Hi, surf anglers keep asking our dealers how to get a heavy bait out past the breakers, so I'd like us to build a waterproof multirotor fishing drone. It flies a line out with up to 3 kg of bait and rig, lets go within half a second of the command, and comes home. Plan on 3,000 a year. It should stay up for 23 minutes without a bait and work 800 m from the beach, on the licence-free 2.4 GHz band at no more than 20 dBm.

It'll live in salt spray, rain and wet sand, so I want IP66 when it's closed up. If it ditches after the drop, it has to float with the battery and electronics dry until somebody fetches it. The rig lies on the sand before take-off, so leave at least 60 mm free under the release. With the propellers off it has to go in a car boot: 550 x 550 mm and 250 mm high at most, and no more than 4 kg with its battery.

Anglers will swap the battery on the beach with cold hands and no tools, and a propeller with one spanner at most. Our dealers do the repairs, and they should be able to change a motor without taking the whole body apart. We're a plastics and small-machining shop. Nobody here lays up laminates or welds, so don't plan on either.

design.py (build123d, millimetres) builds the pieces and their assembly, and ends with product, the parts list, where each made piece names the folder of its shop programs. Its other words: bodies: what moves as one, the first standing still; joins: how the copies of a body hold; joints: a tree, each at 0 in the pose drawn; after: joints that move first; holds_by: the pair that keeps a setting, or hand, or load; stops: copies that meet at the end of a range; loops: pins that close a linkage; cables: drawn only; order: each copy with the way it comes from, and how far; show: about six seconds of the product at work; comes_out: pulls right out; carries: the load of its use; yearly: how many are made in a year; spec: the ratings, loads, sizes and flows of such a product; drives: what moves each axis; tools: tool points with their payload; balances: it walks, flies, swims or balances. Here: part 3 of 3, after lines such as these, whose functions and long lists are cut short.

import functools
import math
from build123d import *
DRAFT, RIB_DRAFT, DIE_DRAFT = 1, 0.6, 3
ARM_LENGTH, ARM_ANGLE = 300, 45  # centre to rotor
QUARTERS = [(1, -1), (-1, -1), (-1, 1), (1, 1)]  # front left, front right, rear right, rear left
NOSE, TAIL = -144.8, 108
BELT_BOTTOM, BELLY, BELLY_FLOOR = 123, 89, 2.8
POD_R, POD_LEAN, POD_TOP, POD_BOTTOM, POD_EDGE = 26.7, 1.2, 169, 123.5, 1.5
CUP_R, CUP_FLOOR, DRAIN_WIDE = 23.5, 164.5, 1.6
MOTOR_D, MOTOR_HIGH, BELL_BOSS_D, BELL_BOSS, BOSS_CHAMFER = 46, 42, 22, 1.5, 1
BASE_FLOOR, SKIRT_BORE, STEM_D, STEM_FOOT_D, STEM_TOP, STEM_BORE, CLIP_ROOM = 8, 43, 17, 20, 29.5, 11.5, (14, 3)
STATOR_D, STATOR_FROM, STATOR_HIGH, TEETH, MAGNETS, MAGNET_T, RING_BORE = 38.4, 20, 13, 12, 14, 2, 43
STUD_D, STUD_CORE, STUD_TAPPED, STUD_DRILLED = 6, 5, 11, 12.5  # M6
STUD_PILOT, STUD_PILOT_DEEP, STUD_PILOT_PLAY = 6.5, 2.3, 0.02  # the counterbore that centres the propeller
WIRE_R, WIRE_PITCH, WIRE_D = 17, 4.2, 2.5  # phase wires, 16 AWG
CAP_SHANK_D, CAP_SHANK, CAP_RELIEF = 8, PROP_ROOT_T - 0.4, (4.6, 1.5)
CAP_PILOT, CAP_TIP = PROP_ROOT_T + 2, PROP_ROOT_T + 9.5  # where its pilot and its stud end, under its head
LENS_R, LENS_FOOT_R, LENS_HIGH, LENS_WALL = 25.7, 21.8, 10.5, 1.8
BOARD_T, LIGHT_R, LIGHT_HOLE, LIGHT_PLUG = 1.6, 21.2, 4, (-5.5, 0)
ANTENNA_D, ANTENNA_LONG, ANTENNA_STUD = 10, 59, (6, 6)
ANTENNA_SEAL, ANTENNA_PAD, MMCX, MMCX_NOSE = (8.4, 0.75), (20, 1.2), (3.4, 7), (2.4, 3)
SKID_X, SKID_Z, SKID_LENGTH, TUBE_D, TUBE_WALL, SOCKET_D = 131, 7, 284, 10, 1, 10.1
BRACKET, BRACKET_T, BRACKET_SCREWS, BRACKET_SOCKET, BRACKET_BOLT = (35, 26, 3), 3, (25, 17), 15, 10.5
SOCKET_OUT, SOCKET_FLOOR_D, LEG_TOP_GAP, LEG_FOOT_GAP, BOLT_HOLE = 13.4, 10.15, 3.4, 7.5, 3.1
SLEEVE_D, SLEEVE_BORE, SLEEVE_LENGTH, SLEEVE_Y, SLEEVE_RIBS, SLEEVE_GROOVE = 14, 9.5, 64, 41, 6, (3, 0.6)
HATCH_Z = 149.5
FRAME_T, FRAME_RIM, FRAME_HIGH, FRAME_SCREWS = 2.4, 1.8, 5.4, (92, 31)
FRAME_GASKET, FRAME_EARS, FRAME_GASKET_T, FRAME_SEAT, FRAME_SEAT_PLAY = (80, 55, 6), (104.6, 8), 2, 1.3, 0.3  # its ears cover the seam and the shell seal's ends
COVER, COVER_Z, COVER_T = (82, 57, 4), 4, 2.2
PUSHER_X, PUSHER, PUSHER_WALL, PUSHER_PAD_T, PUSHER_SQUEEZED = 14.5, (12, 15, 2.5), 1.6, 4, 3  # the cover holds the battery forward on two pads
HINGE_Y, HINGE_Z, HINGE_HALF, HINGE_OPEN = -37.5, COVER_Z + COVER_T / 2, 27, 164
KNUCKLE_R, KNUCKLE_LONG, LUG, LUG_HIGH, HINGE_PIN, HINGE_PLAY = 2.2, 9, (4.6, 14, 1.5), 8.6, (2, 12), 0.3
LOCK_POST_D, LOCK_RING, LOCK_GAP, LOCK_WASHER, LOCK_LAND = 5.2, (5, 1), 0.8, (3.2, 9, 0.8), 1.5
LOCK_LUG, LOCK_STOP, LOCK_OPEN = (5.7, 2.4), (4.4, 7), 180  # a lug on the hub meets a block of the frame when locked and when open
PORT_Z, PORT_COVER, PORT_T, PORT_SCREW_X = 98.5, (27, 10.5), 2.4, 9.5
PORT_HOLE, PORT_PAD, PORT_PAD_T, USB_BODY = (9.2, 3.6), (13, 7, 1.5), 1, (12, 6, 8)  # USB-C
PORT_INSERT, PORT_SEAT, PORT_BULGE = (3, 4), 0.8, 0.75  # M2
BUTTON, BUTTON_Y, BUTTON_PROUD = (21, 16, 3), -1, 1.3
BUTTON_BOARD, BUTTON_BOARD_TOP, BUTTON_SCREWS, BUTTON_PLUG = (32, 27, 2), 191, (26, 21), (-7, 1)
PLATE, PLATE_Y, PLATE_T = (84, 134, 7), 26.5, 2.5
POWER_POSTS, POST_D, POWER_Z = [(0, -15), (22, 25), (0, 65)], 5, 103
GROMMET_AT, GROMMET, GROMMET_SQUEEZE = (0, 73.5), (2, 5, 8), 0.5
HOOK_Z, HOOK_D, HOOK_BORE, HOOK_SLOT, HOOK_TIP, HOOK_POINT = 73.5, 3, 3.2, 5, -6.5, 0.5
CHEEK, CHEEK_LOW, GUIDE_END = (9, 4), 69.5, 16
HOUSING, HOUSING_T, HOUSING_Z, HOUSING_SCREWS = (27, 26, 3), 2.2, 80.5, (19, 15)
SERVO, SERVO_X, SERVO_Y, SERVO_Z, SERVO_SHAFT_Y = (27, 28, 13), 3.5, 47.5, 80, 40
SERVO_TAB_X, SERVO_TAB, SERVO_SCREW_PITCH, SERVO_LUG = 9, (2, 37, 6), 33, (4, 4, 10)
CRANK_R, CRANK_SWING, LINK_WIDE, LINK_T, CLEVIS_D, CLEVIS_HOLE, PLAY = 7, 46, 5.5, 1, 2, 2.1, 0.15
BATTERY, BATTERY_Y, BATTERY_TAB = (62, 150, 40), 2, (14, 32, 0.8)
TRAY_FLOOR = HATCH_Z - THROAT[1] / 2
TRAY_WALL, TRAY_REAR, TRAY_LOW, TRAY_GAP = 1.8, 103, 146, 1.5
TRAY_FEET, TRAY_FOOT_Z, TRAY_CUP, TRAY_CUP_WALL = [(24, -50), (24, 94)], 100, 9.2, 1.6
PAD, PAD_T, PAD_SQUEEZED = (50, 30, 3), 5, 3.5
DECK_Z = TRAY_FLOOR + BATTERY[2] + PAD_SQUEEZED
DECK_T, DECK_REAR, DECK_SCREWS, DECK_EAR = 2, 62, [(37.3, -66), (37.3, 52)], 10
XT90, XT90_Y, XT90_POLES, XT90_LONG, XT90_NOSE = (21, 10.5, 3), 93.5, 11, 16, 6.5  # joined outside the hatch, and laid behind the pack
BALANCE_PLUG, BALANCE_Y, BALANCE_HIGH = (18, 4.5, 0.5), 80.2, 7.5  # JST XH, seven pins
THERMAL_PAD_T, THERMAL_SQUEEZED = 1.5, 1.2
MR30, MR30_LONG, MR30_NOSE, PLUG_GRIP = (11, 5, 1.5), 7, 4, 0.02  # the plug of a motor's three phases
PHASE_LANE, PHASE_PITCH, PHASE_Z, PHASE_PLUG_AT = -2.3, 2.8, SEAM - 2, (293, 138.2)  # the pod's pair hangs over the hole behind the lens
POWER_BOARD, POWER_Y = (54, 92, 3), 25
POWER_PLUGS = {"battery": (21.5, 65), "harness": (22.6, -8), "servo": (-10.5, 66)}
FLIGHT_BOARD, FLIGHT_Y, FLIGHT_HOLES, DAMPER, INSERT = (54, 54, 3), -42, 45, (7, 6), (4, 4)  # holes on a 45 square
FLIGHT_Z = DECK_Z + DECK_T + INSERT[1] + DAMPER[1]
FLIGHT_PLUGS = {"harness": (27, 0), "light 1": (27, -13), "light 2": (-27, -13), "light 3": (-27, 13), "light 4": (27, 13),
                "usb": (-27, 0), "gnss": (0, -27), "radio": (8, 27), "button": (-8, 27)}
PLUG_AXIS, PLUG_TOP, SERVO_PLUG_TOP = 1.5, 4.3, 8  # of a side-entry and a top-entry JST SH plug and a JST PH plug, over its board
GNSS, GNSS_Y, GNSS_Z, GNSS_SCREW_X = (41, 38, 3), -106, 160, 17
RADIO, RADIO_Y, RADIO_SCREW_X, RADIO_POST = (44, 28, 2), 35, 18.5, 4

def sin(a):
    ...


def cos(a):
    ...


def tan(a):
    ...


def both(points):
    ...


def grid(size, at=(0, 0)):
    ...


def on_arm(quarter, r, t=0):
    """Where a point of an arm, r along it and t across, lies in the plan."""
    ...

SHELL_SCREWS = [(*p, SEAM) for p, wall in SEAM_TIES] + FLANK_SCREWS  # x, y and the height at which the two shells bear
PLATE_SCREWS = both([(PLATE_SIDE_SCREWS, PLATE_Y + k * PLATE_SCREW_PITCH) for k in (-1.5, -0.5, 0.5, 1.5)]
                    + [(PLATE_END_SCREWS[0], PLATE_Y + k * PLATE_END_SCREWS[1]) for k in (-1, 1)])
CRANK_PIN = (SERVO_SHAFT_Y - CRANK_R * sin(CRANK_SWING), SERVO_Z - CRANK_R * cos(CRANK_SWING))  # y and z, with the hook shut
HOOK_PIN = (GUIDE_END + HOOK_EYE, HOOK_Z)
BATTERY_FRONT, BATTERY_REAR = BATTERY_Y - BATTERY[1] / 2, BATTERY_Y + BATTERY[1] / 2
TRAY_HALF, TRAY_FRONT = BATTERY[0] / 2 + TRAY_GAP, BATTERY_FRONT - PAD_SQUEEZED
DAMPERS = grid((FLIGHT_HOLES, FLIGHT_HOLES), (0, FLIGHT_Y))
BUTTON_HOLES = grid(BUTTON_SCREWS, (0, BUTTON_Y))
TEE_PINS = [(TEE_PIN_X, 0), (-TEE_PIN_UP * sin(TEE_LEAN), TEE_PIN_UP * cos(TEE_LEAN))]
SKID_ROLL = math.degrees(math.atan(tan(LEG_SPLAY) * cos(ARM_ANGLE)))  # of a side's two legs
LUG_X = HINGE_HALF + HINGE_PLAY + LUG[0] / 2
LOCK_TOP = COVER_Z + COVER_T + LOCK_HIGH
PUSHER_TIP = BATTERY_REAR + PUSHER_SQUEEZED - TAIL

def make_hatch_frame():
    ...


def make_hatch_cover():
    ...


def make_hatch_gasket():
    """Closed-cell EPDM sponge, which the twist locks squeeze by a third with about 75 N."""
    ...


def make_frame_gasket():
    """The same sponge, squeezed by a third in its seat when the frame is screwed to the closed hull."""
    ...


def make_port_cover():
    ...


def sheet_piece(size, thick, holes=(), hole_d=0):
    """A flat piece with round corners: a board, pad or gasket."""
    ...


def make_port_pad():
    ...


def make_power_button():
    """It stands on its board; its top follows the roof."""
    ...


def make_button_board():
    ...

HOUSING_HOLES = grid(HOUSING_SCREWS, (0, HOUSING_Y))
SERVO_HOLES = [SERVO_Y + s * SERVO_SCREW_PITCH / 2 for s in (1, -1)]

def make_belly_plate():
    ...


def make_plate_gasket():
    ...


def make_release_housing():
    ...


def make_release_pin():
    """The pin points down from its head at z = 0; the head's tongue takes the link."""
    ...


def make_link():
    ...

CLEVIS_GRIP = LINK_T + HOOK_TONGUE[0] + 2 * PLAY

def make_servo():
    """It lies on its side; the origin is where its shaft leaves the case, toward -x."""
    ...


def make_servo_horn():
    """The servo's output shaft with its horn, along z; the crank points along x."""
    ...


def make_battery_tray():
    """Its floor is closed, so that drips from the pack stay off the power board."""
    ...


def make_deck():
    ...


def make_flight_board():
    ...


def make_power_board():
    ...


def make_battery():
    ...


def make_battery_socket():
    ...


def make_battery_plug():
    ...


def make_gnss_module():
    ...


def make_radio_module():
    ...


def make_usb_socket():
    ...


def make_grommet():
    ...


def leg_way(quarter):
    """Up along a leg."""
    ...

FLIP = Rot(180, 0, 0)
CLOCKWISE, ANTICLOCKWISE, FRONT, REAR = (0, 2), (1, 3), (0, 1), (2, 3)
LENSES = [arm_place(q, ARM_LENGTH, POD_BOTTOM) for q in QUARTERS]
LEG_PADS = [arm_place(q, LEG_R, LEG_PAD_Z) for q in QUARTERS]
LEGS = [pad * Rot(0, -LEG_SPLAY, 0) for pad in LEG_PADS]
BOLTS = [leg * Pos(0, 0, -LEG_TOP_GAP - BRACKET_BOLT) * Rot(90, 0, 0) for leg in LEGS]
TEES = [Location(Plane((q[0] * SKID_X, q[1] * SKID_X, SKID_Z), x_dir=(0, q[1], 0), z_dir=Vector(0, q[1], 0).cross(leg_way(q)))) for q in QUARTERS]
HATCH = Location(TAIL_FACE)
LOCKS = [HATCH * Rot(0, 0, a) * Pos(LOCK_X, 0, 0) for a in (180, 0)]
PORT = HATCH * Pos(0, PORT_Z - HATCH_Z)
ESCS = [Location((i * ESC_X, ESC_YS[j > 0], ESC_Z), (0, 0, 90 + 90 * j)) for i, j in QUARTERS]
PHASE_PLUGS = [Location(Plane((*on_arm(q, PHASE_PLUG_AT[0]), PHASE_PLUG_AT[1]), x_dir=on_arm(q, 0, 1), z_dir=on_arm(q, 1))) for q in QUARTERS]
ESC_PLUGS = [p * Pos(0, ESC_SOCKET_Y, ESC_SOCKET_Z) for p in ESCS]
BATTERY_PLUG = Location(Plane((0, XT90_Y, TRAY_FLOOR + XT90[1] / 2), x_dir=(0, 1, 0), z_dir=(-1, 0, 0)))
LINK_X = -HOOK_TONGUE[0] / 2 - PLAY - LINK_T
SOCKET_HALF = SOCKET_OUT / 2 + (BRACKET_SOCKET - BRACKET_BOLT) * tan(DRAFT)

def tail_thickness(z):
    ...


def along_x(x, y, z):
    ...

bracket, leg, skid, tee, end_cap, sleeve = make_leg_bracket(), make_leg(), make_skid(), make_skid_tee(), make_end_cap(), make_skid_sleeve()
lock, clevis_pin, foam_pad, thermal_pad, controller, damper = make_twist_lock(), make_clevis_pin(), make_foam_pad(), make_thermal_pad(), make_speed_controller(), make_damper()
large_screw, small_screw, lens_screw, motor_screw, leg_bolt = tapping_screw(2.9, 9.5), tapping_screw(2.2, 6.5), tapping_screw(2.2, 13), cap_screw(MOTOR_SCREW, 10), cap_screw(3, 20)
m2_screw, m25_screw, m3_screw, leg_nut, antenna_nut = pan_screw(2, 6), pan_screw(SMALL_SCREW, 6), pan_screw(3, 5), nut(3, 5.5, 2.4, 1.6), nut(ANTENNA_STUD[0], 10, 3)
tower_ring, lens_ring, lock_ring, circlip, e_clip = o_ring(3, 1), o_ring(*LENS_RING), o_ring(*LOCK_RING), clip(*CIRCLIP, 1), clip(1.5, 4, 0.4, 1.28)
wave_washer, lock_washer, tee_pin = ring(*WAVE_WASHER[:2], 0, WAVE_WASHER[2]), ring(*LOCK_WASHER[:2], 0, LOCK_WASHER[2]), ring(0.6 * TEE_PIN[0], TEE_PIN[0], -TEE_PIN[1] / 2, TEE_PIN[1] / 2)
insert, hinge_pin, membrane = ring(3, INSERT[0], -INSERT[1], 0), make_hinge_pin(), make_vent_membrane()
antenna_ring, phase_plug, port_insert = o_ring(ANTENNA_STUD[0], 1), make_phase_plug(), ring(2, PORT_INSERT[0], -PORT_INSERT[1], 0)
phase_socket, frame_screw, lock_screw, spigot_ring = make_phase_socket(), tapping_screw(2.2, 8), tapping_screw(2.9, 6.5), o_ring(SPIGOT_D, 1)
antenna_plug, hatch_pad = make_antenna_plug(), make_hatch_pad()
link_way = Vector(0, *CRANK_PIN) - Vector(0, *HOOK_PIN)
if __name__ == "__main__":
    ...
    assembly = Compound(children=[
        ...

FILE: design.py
        *[LENSES[k] * Pos(0, 0, ANTENNA_SEAL[1] / 2 - LENS_HIGH) * antenna_ring for k in FRONT],  # Antenna O-ring
        *[LENSES[k] * Pos(0, 0, LENS_WALL + ANTENNA_PAD[1] - LENS_HIGH) * antenna_nut for k in FRONT],  # Antenna nut
        *[LENSES[k] * Pos(0, 0, ANTENNA_STUD[1] - LENS_HIGH) * antenna_plug for k in FRONT],  # Antenna plug
        *[p * bracket for p in LEGS],  # Leg bracket
        *[p * Pos(*h, -BRACKET_T) * FLIP * large_screw for p in LEG_PADS for h in grid(BRACKET_SCREWS)],  # Bracket screw
        *[p * Pos(0, 0, -LEG_TOP_GAP) * leg for p in LEGS],  # Leg
        *[p * Pos(0, 0, SOCKET_HALF) * leg_bolt for p in BOLTS],  # Leg bolt
        *[p * FLIP * Pos(0, 0, SOCKET_HALF) * leg_nut for p in BOLTS],  # Leg nut
        *[p * tee for p in TEES],  # Skid tee
        *[p * Pos(h) * tee_pin for p in TEES for h in TEE_PINS],  # Tee pin
        *[Pos(i * SKID_X, 0, SKID_Z) * Rot(0, -i * SKID_ROLL, 0) * Rot(90, 0, 0) * skid for i in (1, -1)],  # Skid
        *[Pos(i * SKID_X, j * SLEEVE_Y, SKID_Z) * Rot(90, 0, 0) * sleeve for i, j in QUARTERS],  # Skid sleeve
        *[Pos(i * SKID_X, j * SKID_LENGTH / 2, SKID_Z) * Rot(-90 * j, 0, 0) * end_cap for i, j in QUARTERS],  # End cap
        HATCH * make_hatch_frame(),  # Hatch frame-1
        HATCH * Pos(0, 0, FRAME_SEAT - FRAME_GASKET_T) * make_frame_gasket(),  # Frame gasket-1
        *[HATCH * Pos(*p, FRAME_T) * frame_screw for p in grid(FRAME_SCREWS)],  # Frame screw
        HATCH * Pos(0, 0, FRAME_T) * make_hatch_gasket(),  # Hatch gasket-1
        HATCH * make_hatch_cover(),  # Hatch cover-1
        *[HATCH * Pos(x, 0, PUSHER_TIP - PUSHER_PAD_T) * hatch_pad for x in (PUSHER_X, -PUSHER_X)],  # Hatch pad
        *[HATCH * Pos(s * (LUG_X + LUG[0] / 2), HINGE_Y, HINGE_Z) * Rot(0, -90 * s, 0) * hinge_pin for s in (-1, 1)],  # Hinge pin
        *[p * Pos(0, 0, COVER_Z + COVER_T) * lock for p in LOCKS],  # Twist lock
        *[p * Pos(0, 0, FRAME_T + LOCK_GAP / 2) * lock_ring for p in LOCKS],  # Lock O-ring
        *[p * Pos(0, 0, LOCK_TOP) * lock_washer for p in LOCKS],  # Lock washer
        *[p * Pos(0, 0, LOCK_TOP + LOCK_WASHER[2]) * lock_screw for p in LOCKS],  # Lock screw
        PORT * Pos(0, 0, -tail_thickness(PORT_Z - USB_BODY[1] / 2)) * make_usb_socket(),  # USB socket-1
        PORT * Pos(0, 0, PORT_SEAT - PORT_PAD_T) * make_port_pad(),  # Port pad-1
        PORT * make_port_cover(),  # Port cover-1
        *[PORT * Pos(x, 0, 0) * port_insert for x in (PORT_SCREW_X, -PORT_SCREW_X)],  # Port insert
        *[PORT * Pos(x, 0, PORT_T) * m2_screw for x in (PORT_SCREW_X, -PORT_SCREW_X)],  # Port screw
        Pos(0, BUTTON_Y, BUTTON_BOARD_TOP) * make_power_button(),  # Power button-1
        Pos(0, BUTTON_Y, BUTTON_BOARD_TOP - BOARD_T) * make_button_board(),  # Button board-1
        *[Pos(*p, BUTTON_BOARD_TOP - BOARD_T) * FLIP * small_screw for p in BUTTON_HOLES],  # Button screw
        Pos(0, GNSS_Y, GNSS_Z - BOARD_T) * make_gnss_module(),  # GNSS module-1
        *[Pos(*p, GNSS_Z - BOARD_T) * FLIP * small_screw for p in both([(GNSS_SCREW_X, GNSS_Y)])],  # GNSS screw
        Pos(0, 0, BELLY) * make_belly_plate(),  # Belly plate-1
        Pos(0, 0, BELLY) * make_plate_gasket(),  # Plate gasket-1
        *[Pos(*p, BELLY - PLATE_T) * FLIP * large_screw for p in PLATE_SCREWS],  # Plate screw
        Pos(*GROMMET_AT, BELLY) * make_grommet(),  # Grommet-1
        *[p * Pos(0, 0, -THERMAL_SQUEEZED) * thermal_pad for p in ESCS],  # Thermal pad
        *[p * controller for p in ESCS],  # Speed controller
        *[p * phase_socket for p in PHASE_PLUGS],  # Phase socket
        *[p * phase_plug for p in PHASE_PLUGS + ESC_PLUGS],  # Phase plug
        Pos(0, POWER_Y, POWER_Z) * make_power_board(),  # Power board-1
        *[Pos(*p, POWER_Z + BOARD_T) * m25_screw for p in both(POWER_POSTS)],  # Power board screw
        Pos(SERVO_X, SERVO_SHAFT_Y, SERVO_Z) * make_servo(),  # Servo-1
        Location(Plane((0, SERVO_SHAFT_Y, SERVO_Z), x_dir=(0, -sin(CRANK_SWING), -cos(CRANK_SWING)), z_dir=(1, 0, 0))) * make_servo_horn(),  # Servo horn-1
        *[along_x(SERVO_TAB_X, y, SERVO_Z) * FLIP * m2_screw for y in SERVO_HOLES],  # Servo screw
        Pos(0, 0, HOUSING_Z) * make_release_housing(),  # Release housing-1
        *[Pos(*p, HOUSING_Z - HOUSING_T) * FLIP * m25_screw for p in HOUSING_HOLES],  # Housing screw
        Pos(0, GUIDE_END, HOOK_Z) * Rot(-90, 0, 0) * make_release_pin(),  # Release pin-1
        Location(Plane(Vector(LINK_X, *HOOK_PIN) + link_way / 2, x_dir=link_way, z_dir=(1, 0, 0))) * make_link(),  # Link-1
        *[along_x(LINK_X, *p) * clevis_pin for p in (CRANK_PIN, HOOK_PIN)],  # Clevis pin
        *[along_x(LINK_X + CLEVIS_GRIP, *p) * FLIP * Rot(0, 0, 180) * Pos(0, 0, -0.42) * e_clip for p in (CRANK_PIN, HOOK_PIN)],  # E-clip
        Pos() * make_battery_tray(),  # Battery tray-1
        *[Pos(*p, TRAY_FOOT_Z + TRAY_CUP_WALL) * large_screw for p in both(TRAY_FEET)],  # Tray screw
        BATTERY_PLUG * make_battery_socket(),  # Battery socket-1
        Pos(0, TRAY_FRONT - BATTERY[2] / 2 * tan(RIB_DRAFT), TRAY_FLOOR + BATTERY[2] / 2) * Rot(-90 + RIB_DRAFT, 0, 0) * foam_pad,  # Foam pad-1
        Pos(0, FLIGHT_Y + PAD[1], DECK_Z - PAD_T) * foam_pad,  # Foam pad-2
        Pos(0, BATTERY_Y, TRAY_FLOOR) * make_battery(),  # Battery-1
        BATTERY_PLUG * make_battery_plug(),  # Battery plug-1
        Pos(0, BALANCE_Y, TRAY_FLOOR) * sheet_piece(BALANCE_PLUG, BALANCE_HIGH),  # Balance plug-1
        Pos(0, 0, DECK_Z) * make_deck(),  # Deck-1
        *[Pos(*p, DECK_Z + DECK_T) * large_screw for p in both(DECK_SCREWS)],  # Deck screw
        *[Pos(*p, FLIGHT_Z - DAMPER[1]) * insert for p in DAMPERS],  # Insert
        *[Pos(*p, FLIGHT_Z - DAMPER[1]) * damper for p in DAMPERS],  # Damper
        Pos(0, FLIGHT_Y, FLIGHT_Z) * make_flight_board(),  # Flight board-1
        *[Pos(*p, FLIGHT_Z + BOARD_T) * m3_screw for p in DAMPERS],  # Flight board screw
        Pos(0, RADIO_Y, DECK_Z + DECK_T + RADIO_POST) * make_radio_module(),  # Radio module-1
        *[Pos(*p, DECK_Z + DECK_T + RADIO_POST + BOARD_T) * small_screw for p in both([(RADIO_SCREW_X, RADIO_Y)])],  # Radio screw
    ])


# Wiring

def lead(d, finish, *corners):
    """A cable that runs straight from corner to corner, and bends at three diameters."""
    points = [Vector(c) for c in corners]
    ways = [(b - a).normalized() for a, b in zip(points, points[1:])]
    through = [(points[0], ways[0])]
    for corner, before, after in zip(points[1:], ways, ways[1:]):
        run = 3.1 * d * tan(before.get_angle(after) / 2)
        through += [(corner - before * run, before), (corner + after * run, after)]
    through.append((points[-1], ways[-1]))
    return {"d": d, "finish": finish, "through": [["airframe", [round(v, 2) for v in p], [round(v, 3) for v in way]] for p, way in through]}


def wires(d, finishes, step, *corners):
    """Single cores side by side, a step apart."""
    return [lead(d, f"{finish} rubber", *(Vector(c) + Vector(step) * (k - (len(finishes) - 1) / 2) for c in corners)) for k, finish in enumerate(finishes)]


def flight_plug(name):
    x, y = FLIGHT_PLUGS[name]
    return (x, FLIGHT_Y + y, FLIGHT_Z + BOARD_T + PLUG_AXIS)


def arm_leads(k):
    """From the hull out to pod k: three phases, the light, and in front the antenna."""
    quarter, rear, (plug_r, plug_z) = QUARTERS[k], k in REAR, PHASE_PLUG_AT
    side, leads = quarter[0], []
    arm_point = lambda r, t, z: (*on_arm(quarter, r, t), z)
    for n, finish in zip((-1, 0, 1), ("yellow rubber", "black rubber", "red rubber")):
        pole, lane = n * PHASE_PITCH, PHASE_LANE + n * PHASE_PITCH
        x, y, z = ESC_PLUGS[k].position + Vector(side * pole, 0, MR30_LONG)
        nipple = lambda z: arm_point(ARM_LENGTH - WIRE_R, n * WIRE_PITCH, z)
        leads += [lead(WIRE_D, finish, (x, y, z), (x, y, 119 - pole), arm_point(62, lane, 119 - pole), arm_point(92, lane, PHASE_Z), arm_point(266, lane, PHASE_Z),
                       arm_point(280, pole, plug_z), arm_point(plug_r - MR30_LONG, pole, plug_z)),
                  lead(WIRE_D, finish, arm_point(plug_r + MR30_LONG, pole, plug_z), arm_point(308, pole, plug_z), arm_point(308, pole, 153.8), nipple(153.8), nipple(CUP_FLOOR + STATOR_FROM - 2.7))]
    x, y, z = flight_plug(f"light {k + 1}")
    down = [(side * 44, y, z), (side * 44, y, 163)] + [(side * 44, 36, 158)] * rear
    socket = ARM_LENGTH + LIGHT_PLUG[0]
    leads += wires(0.9, ("red", "black"), (0.5, 1, 0.5), (x, y, z), *down, arm_point(80, -10, 150), arm_point(100, -9, 141), arm_point(125, -4, 141), arm_point(254, -4, 141),
                   arm_point(274, -8.5, 139), arm_point(socket, -8.5, 136), arm_point(socket, 0, 130), arm_point(socket, 0, POD_BOTTOM + 2.2))
    if not rear:
        x, y, z = side * (RADIO[0] / 2 - 3), RADIO_Y - 9, DECK_Z + DECK_T + RADIO_POST + BOARD_T + 1.4
        leads.append(lead(1.2, "black rubber", (x + side * 1.5, y, z), (side * 48, y, z), (side * 48, y, 167), (side * 48, -30, 163), arm_point(78, 5, 141), arm_point(112, 0, 141),
                          arm_point(256, 0, 141), arm_point(272, 8, 139), arm_point(ARM_LENGTH - 5, 8, 134), arm_point(ARM_LENGTH, 0, 131),
                          arm_point(ARM_LENGTH, 0, POD_BOTTOM - LENS_HIGH + ANTENNA_STUD[1] + MMCX[1])))
    return leads


def hull_leads():
    board, (pad_x, pad_y), (harness_x, harness_y) = POWER_Z + BOARD_T, POWER_PLUGS["battery"], POWER_PLUGS["harness"]
    plug_z, lane, pole_z, servo = flight_plug("harness")[2], TRAY_HALF + TRAY_WALL + 4, TRAY_FLOOR + XT90[1] / 2, POWER_PLUGS["servo"]
    minus, plus = (XT90_Y + k * XT90_POLES / 2 for k in (-1, 1))
    leads = [lead(4.5, "black rubber", (-27, BATTERY_REAR, 164), (-30, minus, 154), (-30, minus, pole_z), (-XT90_LONG, minus, pole_z)),
             lead(4.5, "red rubber", (-22, BATTERY_REAR, 164), (-30, plus, 162), (-30, plus, pole_z), (-XT90_LONG, plus, pole_z)),
             lead(4.5, "black rubber", (XT90_LONG, minus, pole_z), (21, minus, pole_z), (45, 86, 145), (43, 57, 111), (0, 54, 113), (-pad_x, pad_y, board + 2.3)),
             lead(4.5, "red rubber", (XT90_LONG, plus, pole_z), (20.5, plus, pole_z), (50, 96, 151), (42, 86, 109), (pad_x, pad_y, board + 2.3))]
    gnss, radio, button = flight_plug("gnss"), flight_plug("radio"), flight_plug("button")
    gnss_z, radio_z, button_z = GNSS_Z - BOARD_T - PLUG_AXIS, DECK_Z + DECK_T + RADIO_POST + BOARD_T + PLUG_AXIS, BUTTON_BOARD_TOP - BOARD_T - PLUG_AXIS
    return leads + [
        lead(2, "white rubber", (0, BATTERY_REAR, 143), (0, BALANCE_Y, 139), (0, BALANCE_Y, TRAY_FLOOR + BALANCE_HIGH)),
        lead(3, "grey rubber", (harness_x, harness_y, board + PLUG_TOP), (harness_x, harness_y, 115), (lane, harness_y, 122), (lane, harness_y, 135), (lane, FLIGHT_Y, 165), (lane, FLIGHT_Y, plug_z), flight_plug("harness")),
        lead(2, "black rubber", (22, SERVO_Y + SERVO[1] / 2, SERVO_Z - 2), (22, GROMMET_AT[1], SERVO_Z - 2), (*GROMMET_AT, SERVO_Z - 2), (*GROMMET_AT, 120), (*servo, 120), (*servo, board + SERVO_PLUG_TOP)),
        lead(2, "black rubber", (0, TAIL - tail_thickness(PORT_Z) - USB_BODY[2], PORT_Z), (0, 89, PORT_Z), (-16, 85, 103), (-lane, 78, 104), (-lane, 20, 108), (-lane, -14, 135), (-lane, FLIGHT_Y, 165), (-lane, FLIGHT_Y, plug_z), flight_plug("usb")),
        lead(1.8, "grey rubber", gnss, (0, TRAY_FRONT + 2, plug_z), (0, TRAY_FRONT - 4.5, DECK_Z + 4), (0, TRAY_FRONT - 4.5, gnss_z), (0, GNSS_Y + GNSS[1] / 2, gnss_z)),
        *wires(0.9, ("red", "white", "yellow", "black"), LEFT, radio, (radio[0], 2, plug_z), (radio[0], 13, radio_z), (radio[0], RADIO_Y - RADIO[1] / 2, radio_z)),
        *wires(0.9, ("red", "white", "black"), LEFT, button, (button[0], button[1] + 4, plug_z), (button[0], button[1] + 10, button_z), (BUTTON_PLUG[0], BUTTON_Y + BUTTON_PLUG[1], button_z)),
    ]


# The order of assembly

ABOVE, BELOW, BEHIND, AHEAD, LEFT, RIGHT = [0, 0, 1], [0, 0, -1], [0, 1, 0], [0, -1, 0], [1, 0, 0], [-1, 0, 0]
ROTORS = ["front left rotor", "front right rotor", "rear right rotor", "rear left rotor"]
SHAFTS = ["Left-hand shaft-1", "Right-hand shaft-1", "Left-hand shaft-2", "Right-hand shaft-2"]
CAPS = ["Left-hand hub cap-1", "Right-hand hub cap-1", "Left-hand hub cap-2", "Right-hand hub cap-2"]
BLADES = ["Propeller CW-1", "Propeller CCW-1", "Propeller CW-2", "Propeller CCW-2"]
FOUR = (1, 2, 3, 4)


def copies(name, count):
    return [f"{name}-{n + 1}" for n in range(count)]


def put(names, way=None, travel=40):
    return {"put": [names] if isinstance(names, str) else names} | ({"from": list(way), "travel": travel} if way else {})


def group(name, *steps):
    return {"group": name, "steps": list(steps)}


def bearing(n):
    return [f"Bearing outer ring-{n}", f"Bearing inner ring-{n}"]


def motor_steps(n):
    return group(f"motor {n}", put(f"Motor base-{n}"), put(bearing(2 * n - 1), BELOW, 15), put(bearing(2 * n), ABOVE, 15), put([f"Stator-{n}", f"Magnet ring-{n}"], ABOVE, 25),
                 put(f"Wave washer-{n}", ABOVE, 15), group(f"rotor {n}", put(SHAFTS[n - 1]), put(f"Bell-{n}", ABOVE, 15)), put(f"@rotor {n}", ABOVE, 45), put(f"Circlip-{n}", BELOW, 10),
                 put(copies("Motor O-ring", 4 * n)[-4:], BELOW, 10))


def lens_steps(n, board):
    return [put(board, ABOVE, 15), put([f"Lens O-ring-{n}", *copies("Lens screw O-ring", 3 * n)[-3:]], ABOVE, 10)]


def leg_steps(n):
    up, bolt = leg_way(QUARTERS[n - 1]), Plane(BOLTS[n - 1]).z_dir
    return [put(f"Skid sleeve-{n}", (0, QUARTERS[n - 1][1], 0), 140), put(f"Skid tee-{n}", (0, QUARTERS[n - 1][1], 0)), put(f"End cap-{n}", (0, QUARTERS[n - 1][1], 0), 20),
            put(f"Leg-{n}", up), put([f"Tee pin-{2 * n - 1}", f"Tee pin-{2 * n}"], Plane(TEES[n - 1]).z_dir, 15),
            put(f"Leg bracket-{n}", up), put(f"Leg bolt-{n}", bolt, 25), put(f"Leg nut-{n}", -bolt, 10)]


ORDER = [
    put("Lower shell-1"), put("USB socket-1", AHEAD, 12), put(copies("Port insert", 2), BEHIND, 10),
    group("port", put("Port cover-1"), put("Port pad-1", AHEAD, 5)), put("@port", BEHIND, 10), put(copies("Port screw", 2), BEHIND, 15),
    group("belly", put("Belly plate-1"), put("Grommet-1", BELOW, 15), put(["Servo-1", "Servo horn-1"], BELOW, 20), put(copies("Servo screw", 2), RIGHT, 10),
          group("linkage", put("Release pin-1"), put("Link-1", RIGHT, 8), put("Clevis pin-2", RIGHT, 8), put("E-clip-2", BELOW, 10)), put("@linkage", RIGHT, 8),
          put("Clevis pin-1", RIGHT, 8), put("E-clip-1", BELOW, 10), put("Release housing-1", AHEAD, 60), put(copies("Housing screw", 4), BELOW, 15),
          group("power", put("Power board-1"), put(copies("Speed controller", 4), BELOW, 12)),  # soldered on the bench, with the battery's pigtail
          put(copies("Thermal pad", 4), ABOVE, 20), put("@power", ABOVE, 25), put(copies("Power board screw", 4), ABOVE, 15)),
    put("Plate gasket-1", BELOW, 10), put("@belly", BELOW), put(copies("Plate screw", len(PLATE_SCREWS)), BELOW, 20),
    put(copies("Phase plug", 8)[4:], ABOVE, 20),
    *(step for n, q in zip(FOUR, QUARTERS) for step in (
        group(f"phases {n}", put(f"Phase socket-{n}"), put(f"Phase plug-{n}", (*on_arm(q, 1), 0), 8)), put(f"@phases {n}", ABOVE, 20))),
    group("tray", put("Battery tray-1"), {"put": ["Foam pad-1"], "path": [[0, 5, 0], [0, 0, 45]]}),
    put("@tray", ABOVE, 80), put(copies("Tray screw", 4), ABOVE, 80),
    group("deck", put("Deck-1"), put("Foam pad-2", BELOW, 10), put(copies("Insert", 4), ABOVE, 10), put(copies("Damper", 4), ABOVE, 10), put("Flight board-1", ABOVE, 10),
          put(copies("Flight board screw", 4), ABOVE, 10), put("Radio module-1", ABOVE, 15), put(copies("Radio screw", 2), ABOVE, 15)),
    put("@deck", ABOVE, 20), put(copies("Deck screw", 4), ABOVE, 30),
    put("Shell seal-1", ABOVE, 45), put(copies("Tower O-ring", 2), ABOVE, 45),
    group("top", put("Upper shell-1"), put(copies("Vent membrane", 2), BELOW, 50), put("Power button-1", BELOW, 60), put("Button board-1", BELOW, 50), put(copies("Button screw", 4), BELOW, 55),
          put("GNSS module-1", BELOW, 25), put(copies("GNSS screw", 2), BELOW, 25), put(copies("Motor gasket", 4), ABOVE, 15),
          *(step for n in FOUR for step in (motor_steps(n), put(f"@motor {n}", ABOVE, 15))), put(copies("Seat plate", 4), BELOW, 20), put(copies("Motor screw", 16), BELOW, 30)),
    put("@top", ABOVE, 60), put(copies("Shell screw", len(SHELL_SCREWS)), BELOW, 90),
    group("frame", put("Hatch frame-1"), put("Frame gasket-1", AHEAD, 10)), put("@frame", BEHIND, 20), put(copies("Frame screw", 4), BEHIND, 15),
    *(step for n in (1, 2) for step in (
        group(f"front light {n}", put(f"Front lens-{n}"), put(f"Antenna O-ring-{n}", BELOW, 10), put(f"Antenna-{n}", BELOW, 10), put(f"Antenna nut-{n}", ABOVE, 15),
              put(f"Antenna plug-{n}", ABOVE, 10), *lens_steps(n, f"Red light board-{n}")), put(f"@front light {n}", BELOW, 15),
        group(f"rear light {n}", put(f"Rear lens-{n}"), *lens_steps(n + 2, f"Green light board-{n}")), put(f"@rear light {n}", BELOW, 15))),
    put(copies("Lens screw", 12), BELOW, 25),
    group("left gear", put("Skid-1"), *leg_steps(1), *leg_steps(4)), put("@left gear", BELOW),
    group("right gear", put("Skid-2"), *leg_steps(2), *leg_steps(3)), put("@right gear", BELOW), put(copies("Bracket screw", 16), BELOW, 20),
    put("Hatch gasket-1", BEHIND, 15), put("Battery-1", BEHIND, 200),
    group("supply", put("Battery socket-1"), put("Battery plug-1", RIGHT, 10)),
    {"put": ["Balance plug-1"], "path": [[0, 0, 3], [0, 50, 0]]}, {"put": ["@supply"], "path": [[0, 0, 3], [0, 40, 0]]},
    group("cover", put("Hatch cover-1"), put(copies("Hatch pad", 2), AHEAD, 10)), put("@cover", BEHIND, 50), put("Hinge pin-1", LEFT, 35), put("Hinge pin-2", RIGHT, 35),
    put(copies("Lock O-ring", 2), BEHIND, 15), put(copies("Twist lock", 2), BEHIND, 15), put(copies("Lock washer", 2), BEHIND, 10), put(copies("Lock screw", 2), BEHIND, 15),
    *(step for n in FOUR for step in (group(f"propeller {n}", put(BLADES[n - 1]), put(CAPS[n - 1], ABOVE, 15)), put(f"@propeller {n}", ABOVE, 25))),
]


def made(folder, material, finish, **more):
    return {"folder": folder, "material": material, "finish": finish, **more}


def bought(name, finish="stainless steel", **more):
    return {"bought": name, "finish": finish, **more}


def thread(male, d, pitch, z0, z1):
    return {"male": male, "d": d, "pitch": pitch, "from": [0, 0, z0], "to": [0, 0, z1]}


def spin(turns):
    return {name: 360 * turns * (-1 if k in CLOCKWISE else 1) for k, name in enumerate(ROTORS)}


GREY, DARK, DARK_NYLON, BLACK, PAINTED, ANODISED = "#8f9294 paint", "#414448 paint", "#414448 plastic", "#1b1c1e plastic", "#26272a paint", "#26272a anodised"
SHAFT_THREAD = [thread(False, STUD_D, 1, MOTOR_HIGH + BELL_BOSS - STUD_PILOT_DEEP, MOTOR_HIGH + BELL_BOSS - STUD_TAPPED)]
CAP_THREAD = [thread(True, STUD_D, 1, -CAP_PILOT - CAP_RELIEF[1], -CAP_TIP)]
MOTOR_NAME = "frameless outrunner motor 46 x 20.5, 12 teeth, 14 magnets, 380 rpm/V, 25 V 550 W, potted"
SERVO_NAME = "waterproof metal-gear mini servo 28 x 13 x 27, 300:1, 5 V 2 A, 0.8 N m, with its horn"

product = {
    "name": "Fishing quadcopter",
    "yearly": 3000,
    "balances": True,
    "pieces": {
        "Upper shell": made("upper_shell", "PC-ABS", GREY),
        "Lower shell": made("lower_shell", "PC-ABS", DARK),
        "Shell seal": made("shell_seal", "silicone", "black rubber"),
        "Motor base": made("motor_base", "aluminium 6061-T6", ANODISED),
        "Bell": made("bell", "aluminium 6061-T6", ANODISED),
        "Left-hand shaft": made("left_hand_shaft", "stainless steel 316", "stainless steel", threads=SHAFT_THREAD),
        "Right-hand shaft": made("right_hand_shaft", "stainless steel 316", "stainless steel", threads=SHAFT_THREAD),
        "Motor gasket": made("motor_gasket", "silicone", "black rubber"),
        "Seat plate": made("seat_plate", "aluminium 5052-H32", "aluminium"),
        "Propeller CW": made("propeller_cw", "PA6-GF30", "#4a4c4f plastic"),
        "Propeller CCW": made("propeller_ccw", "PA6-GF30", "#4a4c4f plastic"),
        "Left-hand hub cap": made("left_hand_hub_cap", "aluminium 6061-T6", ANODISED, threads=CAP_THREAD),
        "Right-hand hub cap": made("right_hand_hub_cap", "aluminium 6061-T6", ANODISED, threads=CAP_THREAD),
        "Front lens": made("front_lens", "PC", "#f5231a plastic"),
        "Rear lens": made("rear_lens", "PC", "#5cf01c plastic"),
        "Red light board": made("red_light_board", "FR4", "white plastic"),
        "Green light board": made("green_light_board", "FR4", "white plastic"),
        "Leg bracket": made("leg_bracket", "PA6-GF30", BLACK),
        "Leg": made("leg", "aluminium 6061-T6", ANODISED),
        "Skid": made("skid", "aluminium 6061-T6", ANODISED),
        "Skid tee": made("skid_tee", "PA6-GF30", BLACK),
        "End cap": made("end_cap", "TPE", "black rubber"),
        "Skid sleeve": made("skid_sleeve", "TPE", "black rubber"),
        "Hatch frame": made("hatch_frame", "PA6-GF30", DARK_NYLON),
        "Hatch cover": made("hatch_cover", "PA6-GF30", DARK_NYLON),
        "Hatch gasket": made("hatch_gasket", "foam", "black rubber"),
        "Frame gasket": made("frame_gasket", "foam", "black rubber"),
        "Hatch pad": made("hatch_pad", "foam", "black rubber"),
        "Twist lock": made("twist_lock", "acetal (POM)", BLACK),
        "Port cover": made("port_cover", "PC-ABS", GREY),
        "Port pad": made("port_pad", "rubber EPDM", "black rubber"),
        "Power button": made("power_button", "silicone", "#aeb3b5 rubber"),
        "Button board": made("button_board", "FR4", "green plastic"),
        "Belly plate": made("belly_plate", "aluminium A380", PAINTED),
        "Plate gasket": made("plate_gasket", "silicone", "black rubber"),
        "Power board": made("power_board", "FR4", "green plastic"),
        "Release housing": made("release_housing", "PA6-GF30", BLACK),
        "Release pin": made("release_pin", "stainless steel 316", "stainless steel"),
        "Link": made("link", "stainless steel 316", "stainless steel"),
        "Clevis pin": made("clevis_pin", "phosphor bronze", "phosphor bronze"),
        "Battery tray": made("battery_tray", "ABS", BLACK),
        "Deck": made("deck", "ABS", BLACK),
        "Foam pad": made("foam_pad", "foam", "black rubber"),
        "Flight board": made("flight_board", "FR4", "green plastic"),
        "Stator": bought(MOTOR_NAME, "copper", material="electrical steel M270-35A", grams=68),
        "Magnet ring": bought(MOTOR_NAME, PAINTED, material="mild steel S235", grams=54),
        "Bearing outer ring": bought("BEARING 686", material="stainless steel 420"),
        "Bearing inner ring": bought("BEARING 686", material="stainless steel 420"),
        "Circlip": bought("circlip DIN 471 6 x 0.7", material="stainless spring steel 301", flexible=True),
        "Wave washer": bought("wave spring washer 6.2 x 8.2, 0.8 high, 40 N/mm", material="stainless spring steel 301", flexible=True),
        "Speed controller": bought("sensorless brushless speed controller 6S 40 A, 21 x 44, potted, with heat spreader, solder pins and MR30 socket", BLACK, grams=18),
        "Phase plug": bought("MR30 plug, three poles, 30 A", "yellow plastic", material="PA6", grams=1.5),
        "Phase socket": bought("MR30 socket, three poles, 30 A", "yellow plastic", material="PA6", grams=1.5),
        "Thermal pad": bought("thermal gap pad 21 x 36 x 1.5, 3 W/mK, adhesive on one side", "grey rubber", material="silicone", grams=3),
        "Battery": bought("lithium polymer battery 6S 22.2 V 6000 mAh 25C, with protection board and thermistor", "#2a2f38 plastic", grams=790),
        "Battery plug": bought("XT90 plug, 90 A", "yellow plastic", material="PA6", grams=8),
        "Battery socket": bought("XT90 socket, 90 A", "yellow plastic", material="PA6", grams=8),
        "Balance plug": bought("JST XH plug, 7 pins", "white plastic", material="PA6", grams=1),
        "GNSS module": bought("GNSS receiver with ceramic patch and compass, 5 V 0.3 W", "#c9b79c plastic", grams=18),
        "Radio module": bought("2.4 GHz control and Wi-Fi radio module, 20 dBm, 5 V 1.5 W", "green plastic", grams=9),
        "Antenna": bought("2.4 GHz dipole antenna 10 x 59 in a sealed sleeve, M6 stud with MMCX jack", BLACK, grams=7, threads=[thread(True, ANTENNA_STUD[0], 1, 0, ANTENNA_STUD[1])]),
        "Antenna plug": bought("MMCX plug", "brass", material="brass C360"),
        "USB socket": bought("sealed USB-C socket with lead", BLACK, grams=2),
        "Servo": bought(SERVO_NAME, BLACK, grams=26),
        "Servo horn": bought(SERVO_NAME, "aluminium", grams=2),
        "Damper": bought("vibration mount 7 x 6, M3 stud and M3 bush", "red rubber", grams=1, threads=[thread(True, 3, 0.5, 0, -INSERT[1]), thread(False, 3, 0.5, DAMPER[1], 1.8)]),
        "Grommet": bought("sealing grommet for a 2 lead in a 5 hole and a 2.5 wall", "black rubber", material="silicone"),
        "Vent membrane": bought("adhesive vent membrane 36 x 20 on a polyester carrier, 3.3 L/min a cm2 at 70 mbar", "white plastic", material="PET"),
        "Tower O-ring": bought("ORING 3x1", "black rubber"),
        "Motor O-ring": bought("ORING 5x1", "black rubber"),
        "Lens O-ring": bought("ORING 46x1.5", "black rubber"),
        "Antenna O-ring": bought("ORING 6x1", "black rubber"),
        "Lock O-ring": bought("ORING 5x1", "black rubber"),
        "Lens screw O-ring": bought("ORING 3x1", "black rubber"),
        "Tee pin": bought("spring pin ISO 8752 2 x 12", "blackened steel", material="stainless spring steel 301"),
        "Lock washer": bought("large washer ISO 7093 M3", "blackened steel", material="stainless steel 316"),
        "Hinge pin": bought("knurled pin 2 x 12", material="stainless steel 316"),
        "Port insert": bought("INSERT M2x4", "brass"),
        "Insert": bought("INSERT M3x4", "brass"),

        # The machine screws of the motors, the servo, the release housing and the boards have a patch of thread-locker; the housing's are also bedded in sealant.
        **{name: bought(size, material="stainless steel 316") for size, names in {
            "TAPPING 2.9x9.5": ("Shell screw", "Plate screw", "Bracket screw", "Tray screw", "Deck screw"), "TAPPING 2.9x6.5": ("Lock screw",),
            "TAPPING 2.2x8": ("Frame screw",), "TAPPING 2.2x6.5": ("Button screw", "GNSS screw", "Radio screw"),
            "TAPPING 2.2x13": ("Lens screw",), "ISO4762 M3x10": ("Motor screw",), "ISO4762 M3x20": ("Leg bolt",), "ISO10511 M3": ("Leg nut",),
            "ISO4035 M6": ("Antenna nut",), "ISO7045 M2x6": ("Servo screw", "Port screw"), "ISO7045 M2.5x6": ("Power board screw", "Housing screw"),
            "ISO7045 M3x5": ("Flight board screw",), "DIN6799 1.5": ("E-clip",)}.items() for name in names},
    },
    "bodies": {
        "airframe": ["Lower shell-1"],
        **{ROTORS[n - 1]: [SHAFTS[n - 1], CAPS[n - 1], BLADES[n - 1], f"Bell-{n}", f"Magnet ring-{n}", f"Circlip-{n}", f"Wave washer-{n}",
                           f"Bearing inner ring-{2 * n - 1}", f"Bearing inner ring-{2 * n}"] for n in FOUR},
        "crank": ["Servo horn-1"],
        "link": ["Link-1", *copies("Clevis pin", 2), *copies("E-clip", 2)],
        "hook pin": ["Release pin-1"],
        "hatch": ["Hatch cover-1", *copies("Hatch pad", 2)],
        "left lock": ["Twist lock-1"],
        "right lock": ["Twist lock-2"],
        "port cover": ["Port cover-1", "Port pad-1"],
        **{f"port screw {n}": [f"Port screw-{n}"] for n in (1, 2)},
    },
    "joins": [
        *(join for n in FOUR for join in (
            [f"Stator-{n}", f"Motor base-{n}", "glue"], [f"Magnet ring-{n}", f"Bell-{n}", "glue"], [f"Bell-{n}", SHAFTS[n - 1], "press"],
            *([f"Bearing outer ring-{b}", f"Motor base-{n}", "press"] for b in (2 * n - 1, 2 * n)),
            [CAPS[n - 1], BLADES[n - 1], "press"], [f"Seat plate-{n}", "Upper shell-1", "glue"],
            [f"Leg-{n}", f"Skid tee-{n}", "glue"], *([f"Tee pin-{k}", f"Skid tee-{n}", "press"] for k in (2 * n - 1, 2 * n)),
            [f"Insert-{n}", "Deck-1", "press"],  # these and the port's inserts are knurled and melted in
            *([f"{name}-{n}", f"Skid-{1 if n in (1, 4) else 2}", "press"] for name in ("End cap", "Skid sleeve")),
            [f"Thermal pad-{n}", "Belly plate-1", "glue"], [f"Speed controller-{n}", "Power board-1", "solder"],
            [f"Phase plug-{n}", f"Phase socket-{n}", "press"], [f"Phase plug-{n + 4}", f"Speed controller-{n}", "press"])),  # all plugs hold by their sprung contacts, and part by hand
        *(join for n in (1, 2) for join in ([f"Vent membrane-{n}", "Upper shell-1", "glue"], [f"Hinge pin-{n}", "Hatch frame-1", "press"], [f"Port insert-{n}", "Lower shell-1", "press"],
                                            [f"Antenna plug-{n}", f"Antenna-{n}", "press"], [f"Hatch pad-{n}", "Hatch cover-1", "glue"])),
        ["Hatch gasket-1", "Hatch frame-1", "glue"], ["USB socket-1", "Lower shell-1", "glue"], ["Port pad-1", "Port cover-1", "glue"],
        ["Foam pad-1", "Battery tray-1", "glue"], ["Foam pad-2", "Deck-1", "glue"], ["Battery plug-1", "Battery socket-1", "press"],
    ],
    "joints": [
        *({"name": name, "type": "hinge", "on": "airframe", "moves": name, "at": [*on_arm(q, ARM_LENGTH), CUP_FLOOR + STEM_TOP], "axis": ABOVE} for name, q in zip(ROTORS, QUARTERS)),
        {"name": "release", "type": "hinge", "on": "airframe", "moves": "crank", "at": [SERVO_X, SERVO_SHAFT_Y, SERVO_Z], "axis": LEFT, "range": [0, 2 * CRANK_SWING]},
        {"name": "link", "type": "hinge", "on": "crank", "moves": "link", "at": [0, *CRANK_PIN], "axis": LEFT},
        {"name": "hook pin", "type": "slide", "on": "airframe", "moves": "hook pin", "at": [0, GUIDE_END, HOOK_Z], "axis": BEHIND, "range": [0, 2 * CRANK_R * sin(CRANK_SWING)]},
        *({"name": name, "type": "hinge", "on": "airframe", "moves": name, "at": list((p * Pos(0, 0, COVER_Z)).position), "axis": BEHIND, "range": [0, LOCK_OPEN], "holds_by": [f"Lock O-ring-{n}", f"Twist lock-{n}"]}
          for n, name, p in zip((1, 2), ("left lock", "right lock"), LOCKS)),
        {"name": "hatch", "type": "hinge", "on": "airframe", "moves": "hatch", "at": [0, TAIL + HINGE_Z, HATCH_Z + HINGE_Y], "axis": RIGHT, "range": [0, HINGE_OPEN],
         "after": {"left lock": LOCK_OPEN, "right lock": LOCK_OPEN}, "holds_by": "hand"},
        *({"name": f"port screw {n}", "type": "screw", "on": "airframe", "moves": f"port screw {n}", "at": [x, TAIL, PORT_Z], "axis": BEHIND, "pitch": 0.4,
           "range": [0, 10 * 360], "comes_out": True} for n, x in ((1, -PORT_SCREW_X), (2, PORT_SCREW_X))),
        {"name": "port cover", "type": "slide", "on": "airframe", "moves": "port cover", "at": [0, TAIL, PORT_Z], "axis": BEHIND, "range": [0, 3], "comes_out": True,
         "after": {"port screw 1": 10 * 360, "port screw 2": 10 * 360}},
    ],
    "stops": [{"joint": "hatch", "at": HINGE_OPEN, "between": ["Hatch cover-1", "Hatch frame-1"]},
              *({"joint": name, "at": at, "between": [f"Twist lock-{n}", "Hatch frame-1"]} for n, name in ((1, "left lock"), (2, "right lock")) for at in (0, LOCK_OPEN))],
    "loops": [{"between": ["link", "hook pin"], "at": [0, *HOOK_PIN], "axis": LEFT}],
    # 380 rpm/V gives 0.025 N m per ampere: 14 A rated, 22 A peak. A propeller lifts 15 N at 5,400 rpm and 0.3 N m, and 25 N at 7,000 rpm and 0.51 N m.
    "drives": [*({"joint": ROTORS[n - 1], "by": [f"Stator-{n}", f"Magnet ring-{n}"], "rated": 0.35, "peak": 0.55, "speed": 7000 * 6} for n in FOUR),
               {"joint": "release", "by": ["Servo-1", "Servo horn-1"], "rated": 0.3, "peak": 0.8, "speed": 400}],
    "tools": [{"on": "Release pin-1", "at": [0, 0, HOOK_Z], "payload_kg": 3}],
    "carries": [{"on": ["Release pin-1"], "newtons": 30}],
    # Rails
    #   22.2 V (25.2 full), 35 A in loaded hover, 88 A peak: battery, XT90, 12 AWG leads, the power board's 100 A fuse and transistor switch, four speed controllers
    #   5 V 3 A: a converter on the power board, behind a 2 A fuse, for the flight board, the lights, the satellite receiver and the radio
    #   5 V 2 A: a second converter behind a 2 A fuse, for the servo alone
    #   3.3 V 0.3 A: a regulator on the flight board, for processor, inertial unit, barometer and log memory
    # Loads and inputs
    #   each motor (22 A peak): three 16 AWG phase wires, with a plug at each end, from its own 40 A speed controller, which senses the rotor by back EMF; no brake, no encoder
    #   each speed controller: three pins for plus, minus and throttle, soldered into the power board; the throttles come down the fourteen-core harness
    #   servo: three cores through the grommet to the power board; its pulse comes down the harness
    #   lights: two cores each, from a transistor on the flight board and a fusible resistor that holds a short circuit to 1.3 A and then opens
    #   satellite receiver and compass (six cores), radio (four) and USB socket (four): to the flight board; one coaxial cable from the radio to a plug at each antenna
    #   power button: through the flight board and the harness to the push-button controller on the power board, which holds the main switch by itself.
    #     Held for 2 s it opens the switch and cuts all drives, whatever the processor does; there is no other stop button
    "cables": [*hull_leads(), *(cable for k in range(4) for cable in arm_leads(k))],
    "order": ORDER,
    "show": [{"light": True, "seconds": 0.5},
             {"move": spin(2), "seconds": 1.5},
             {"move": spin(6) | {"release": 2 * CRANK_SWING}, "seconds": 1.5, "steady": True},
             {"move": spin(10) | {"release": 0}, "seconds": 1.5, "steady": True},
             {"move": spin(12), "seconds": 1.5}],
    "spec": {"grams": 3200, "volts": 22.2, "ip": 66, "run_hours": 0.38,
             "loads": [{"on": "Motor base-1", "newtons": 26, "way": ABOVE}],  # full thrust; the four arms are alike
             "work": [{"drive": "release", "by": "motor", "out": "hook pin", "travel": 10, "newtons": 27, "rated": 300}]},
}
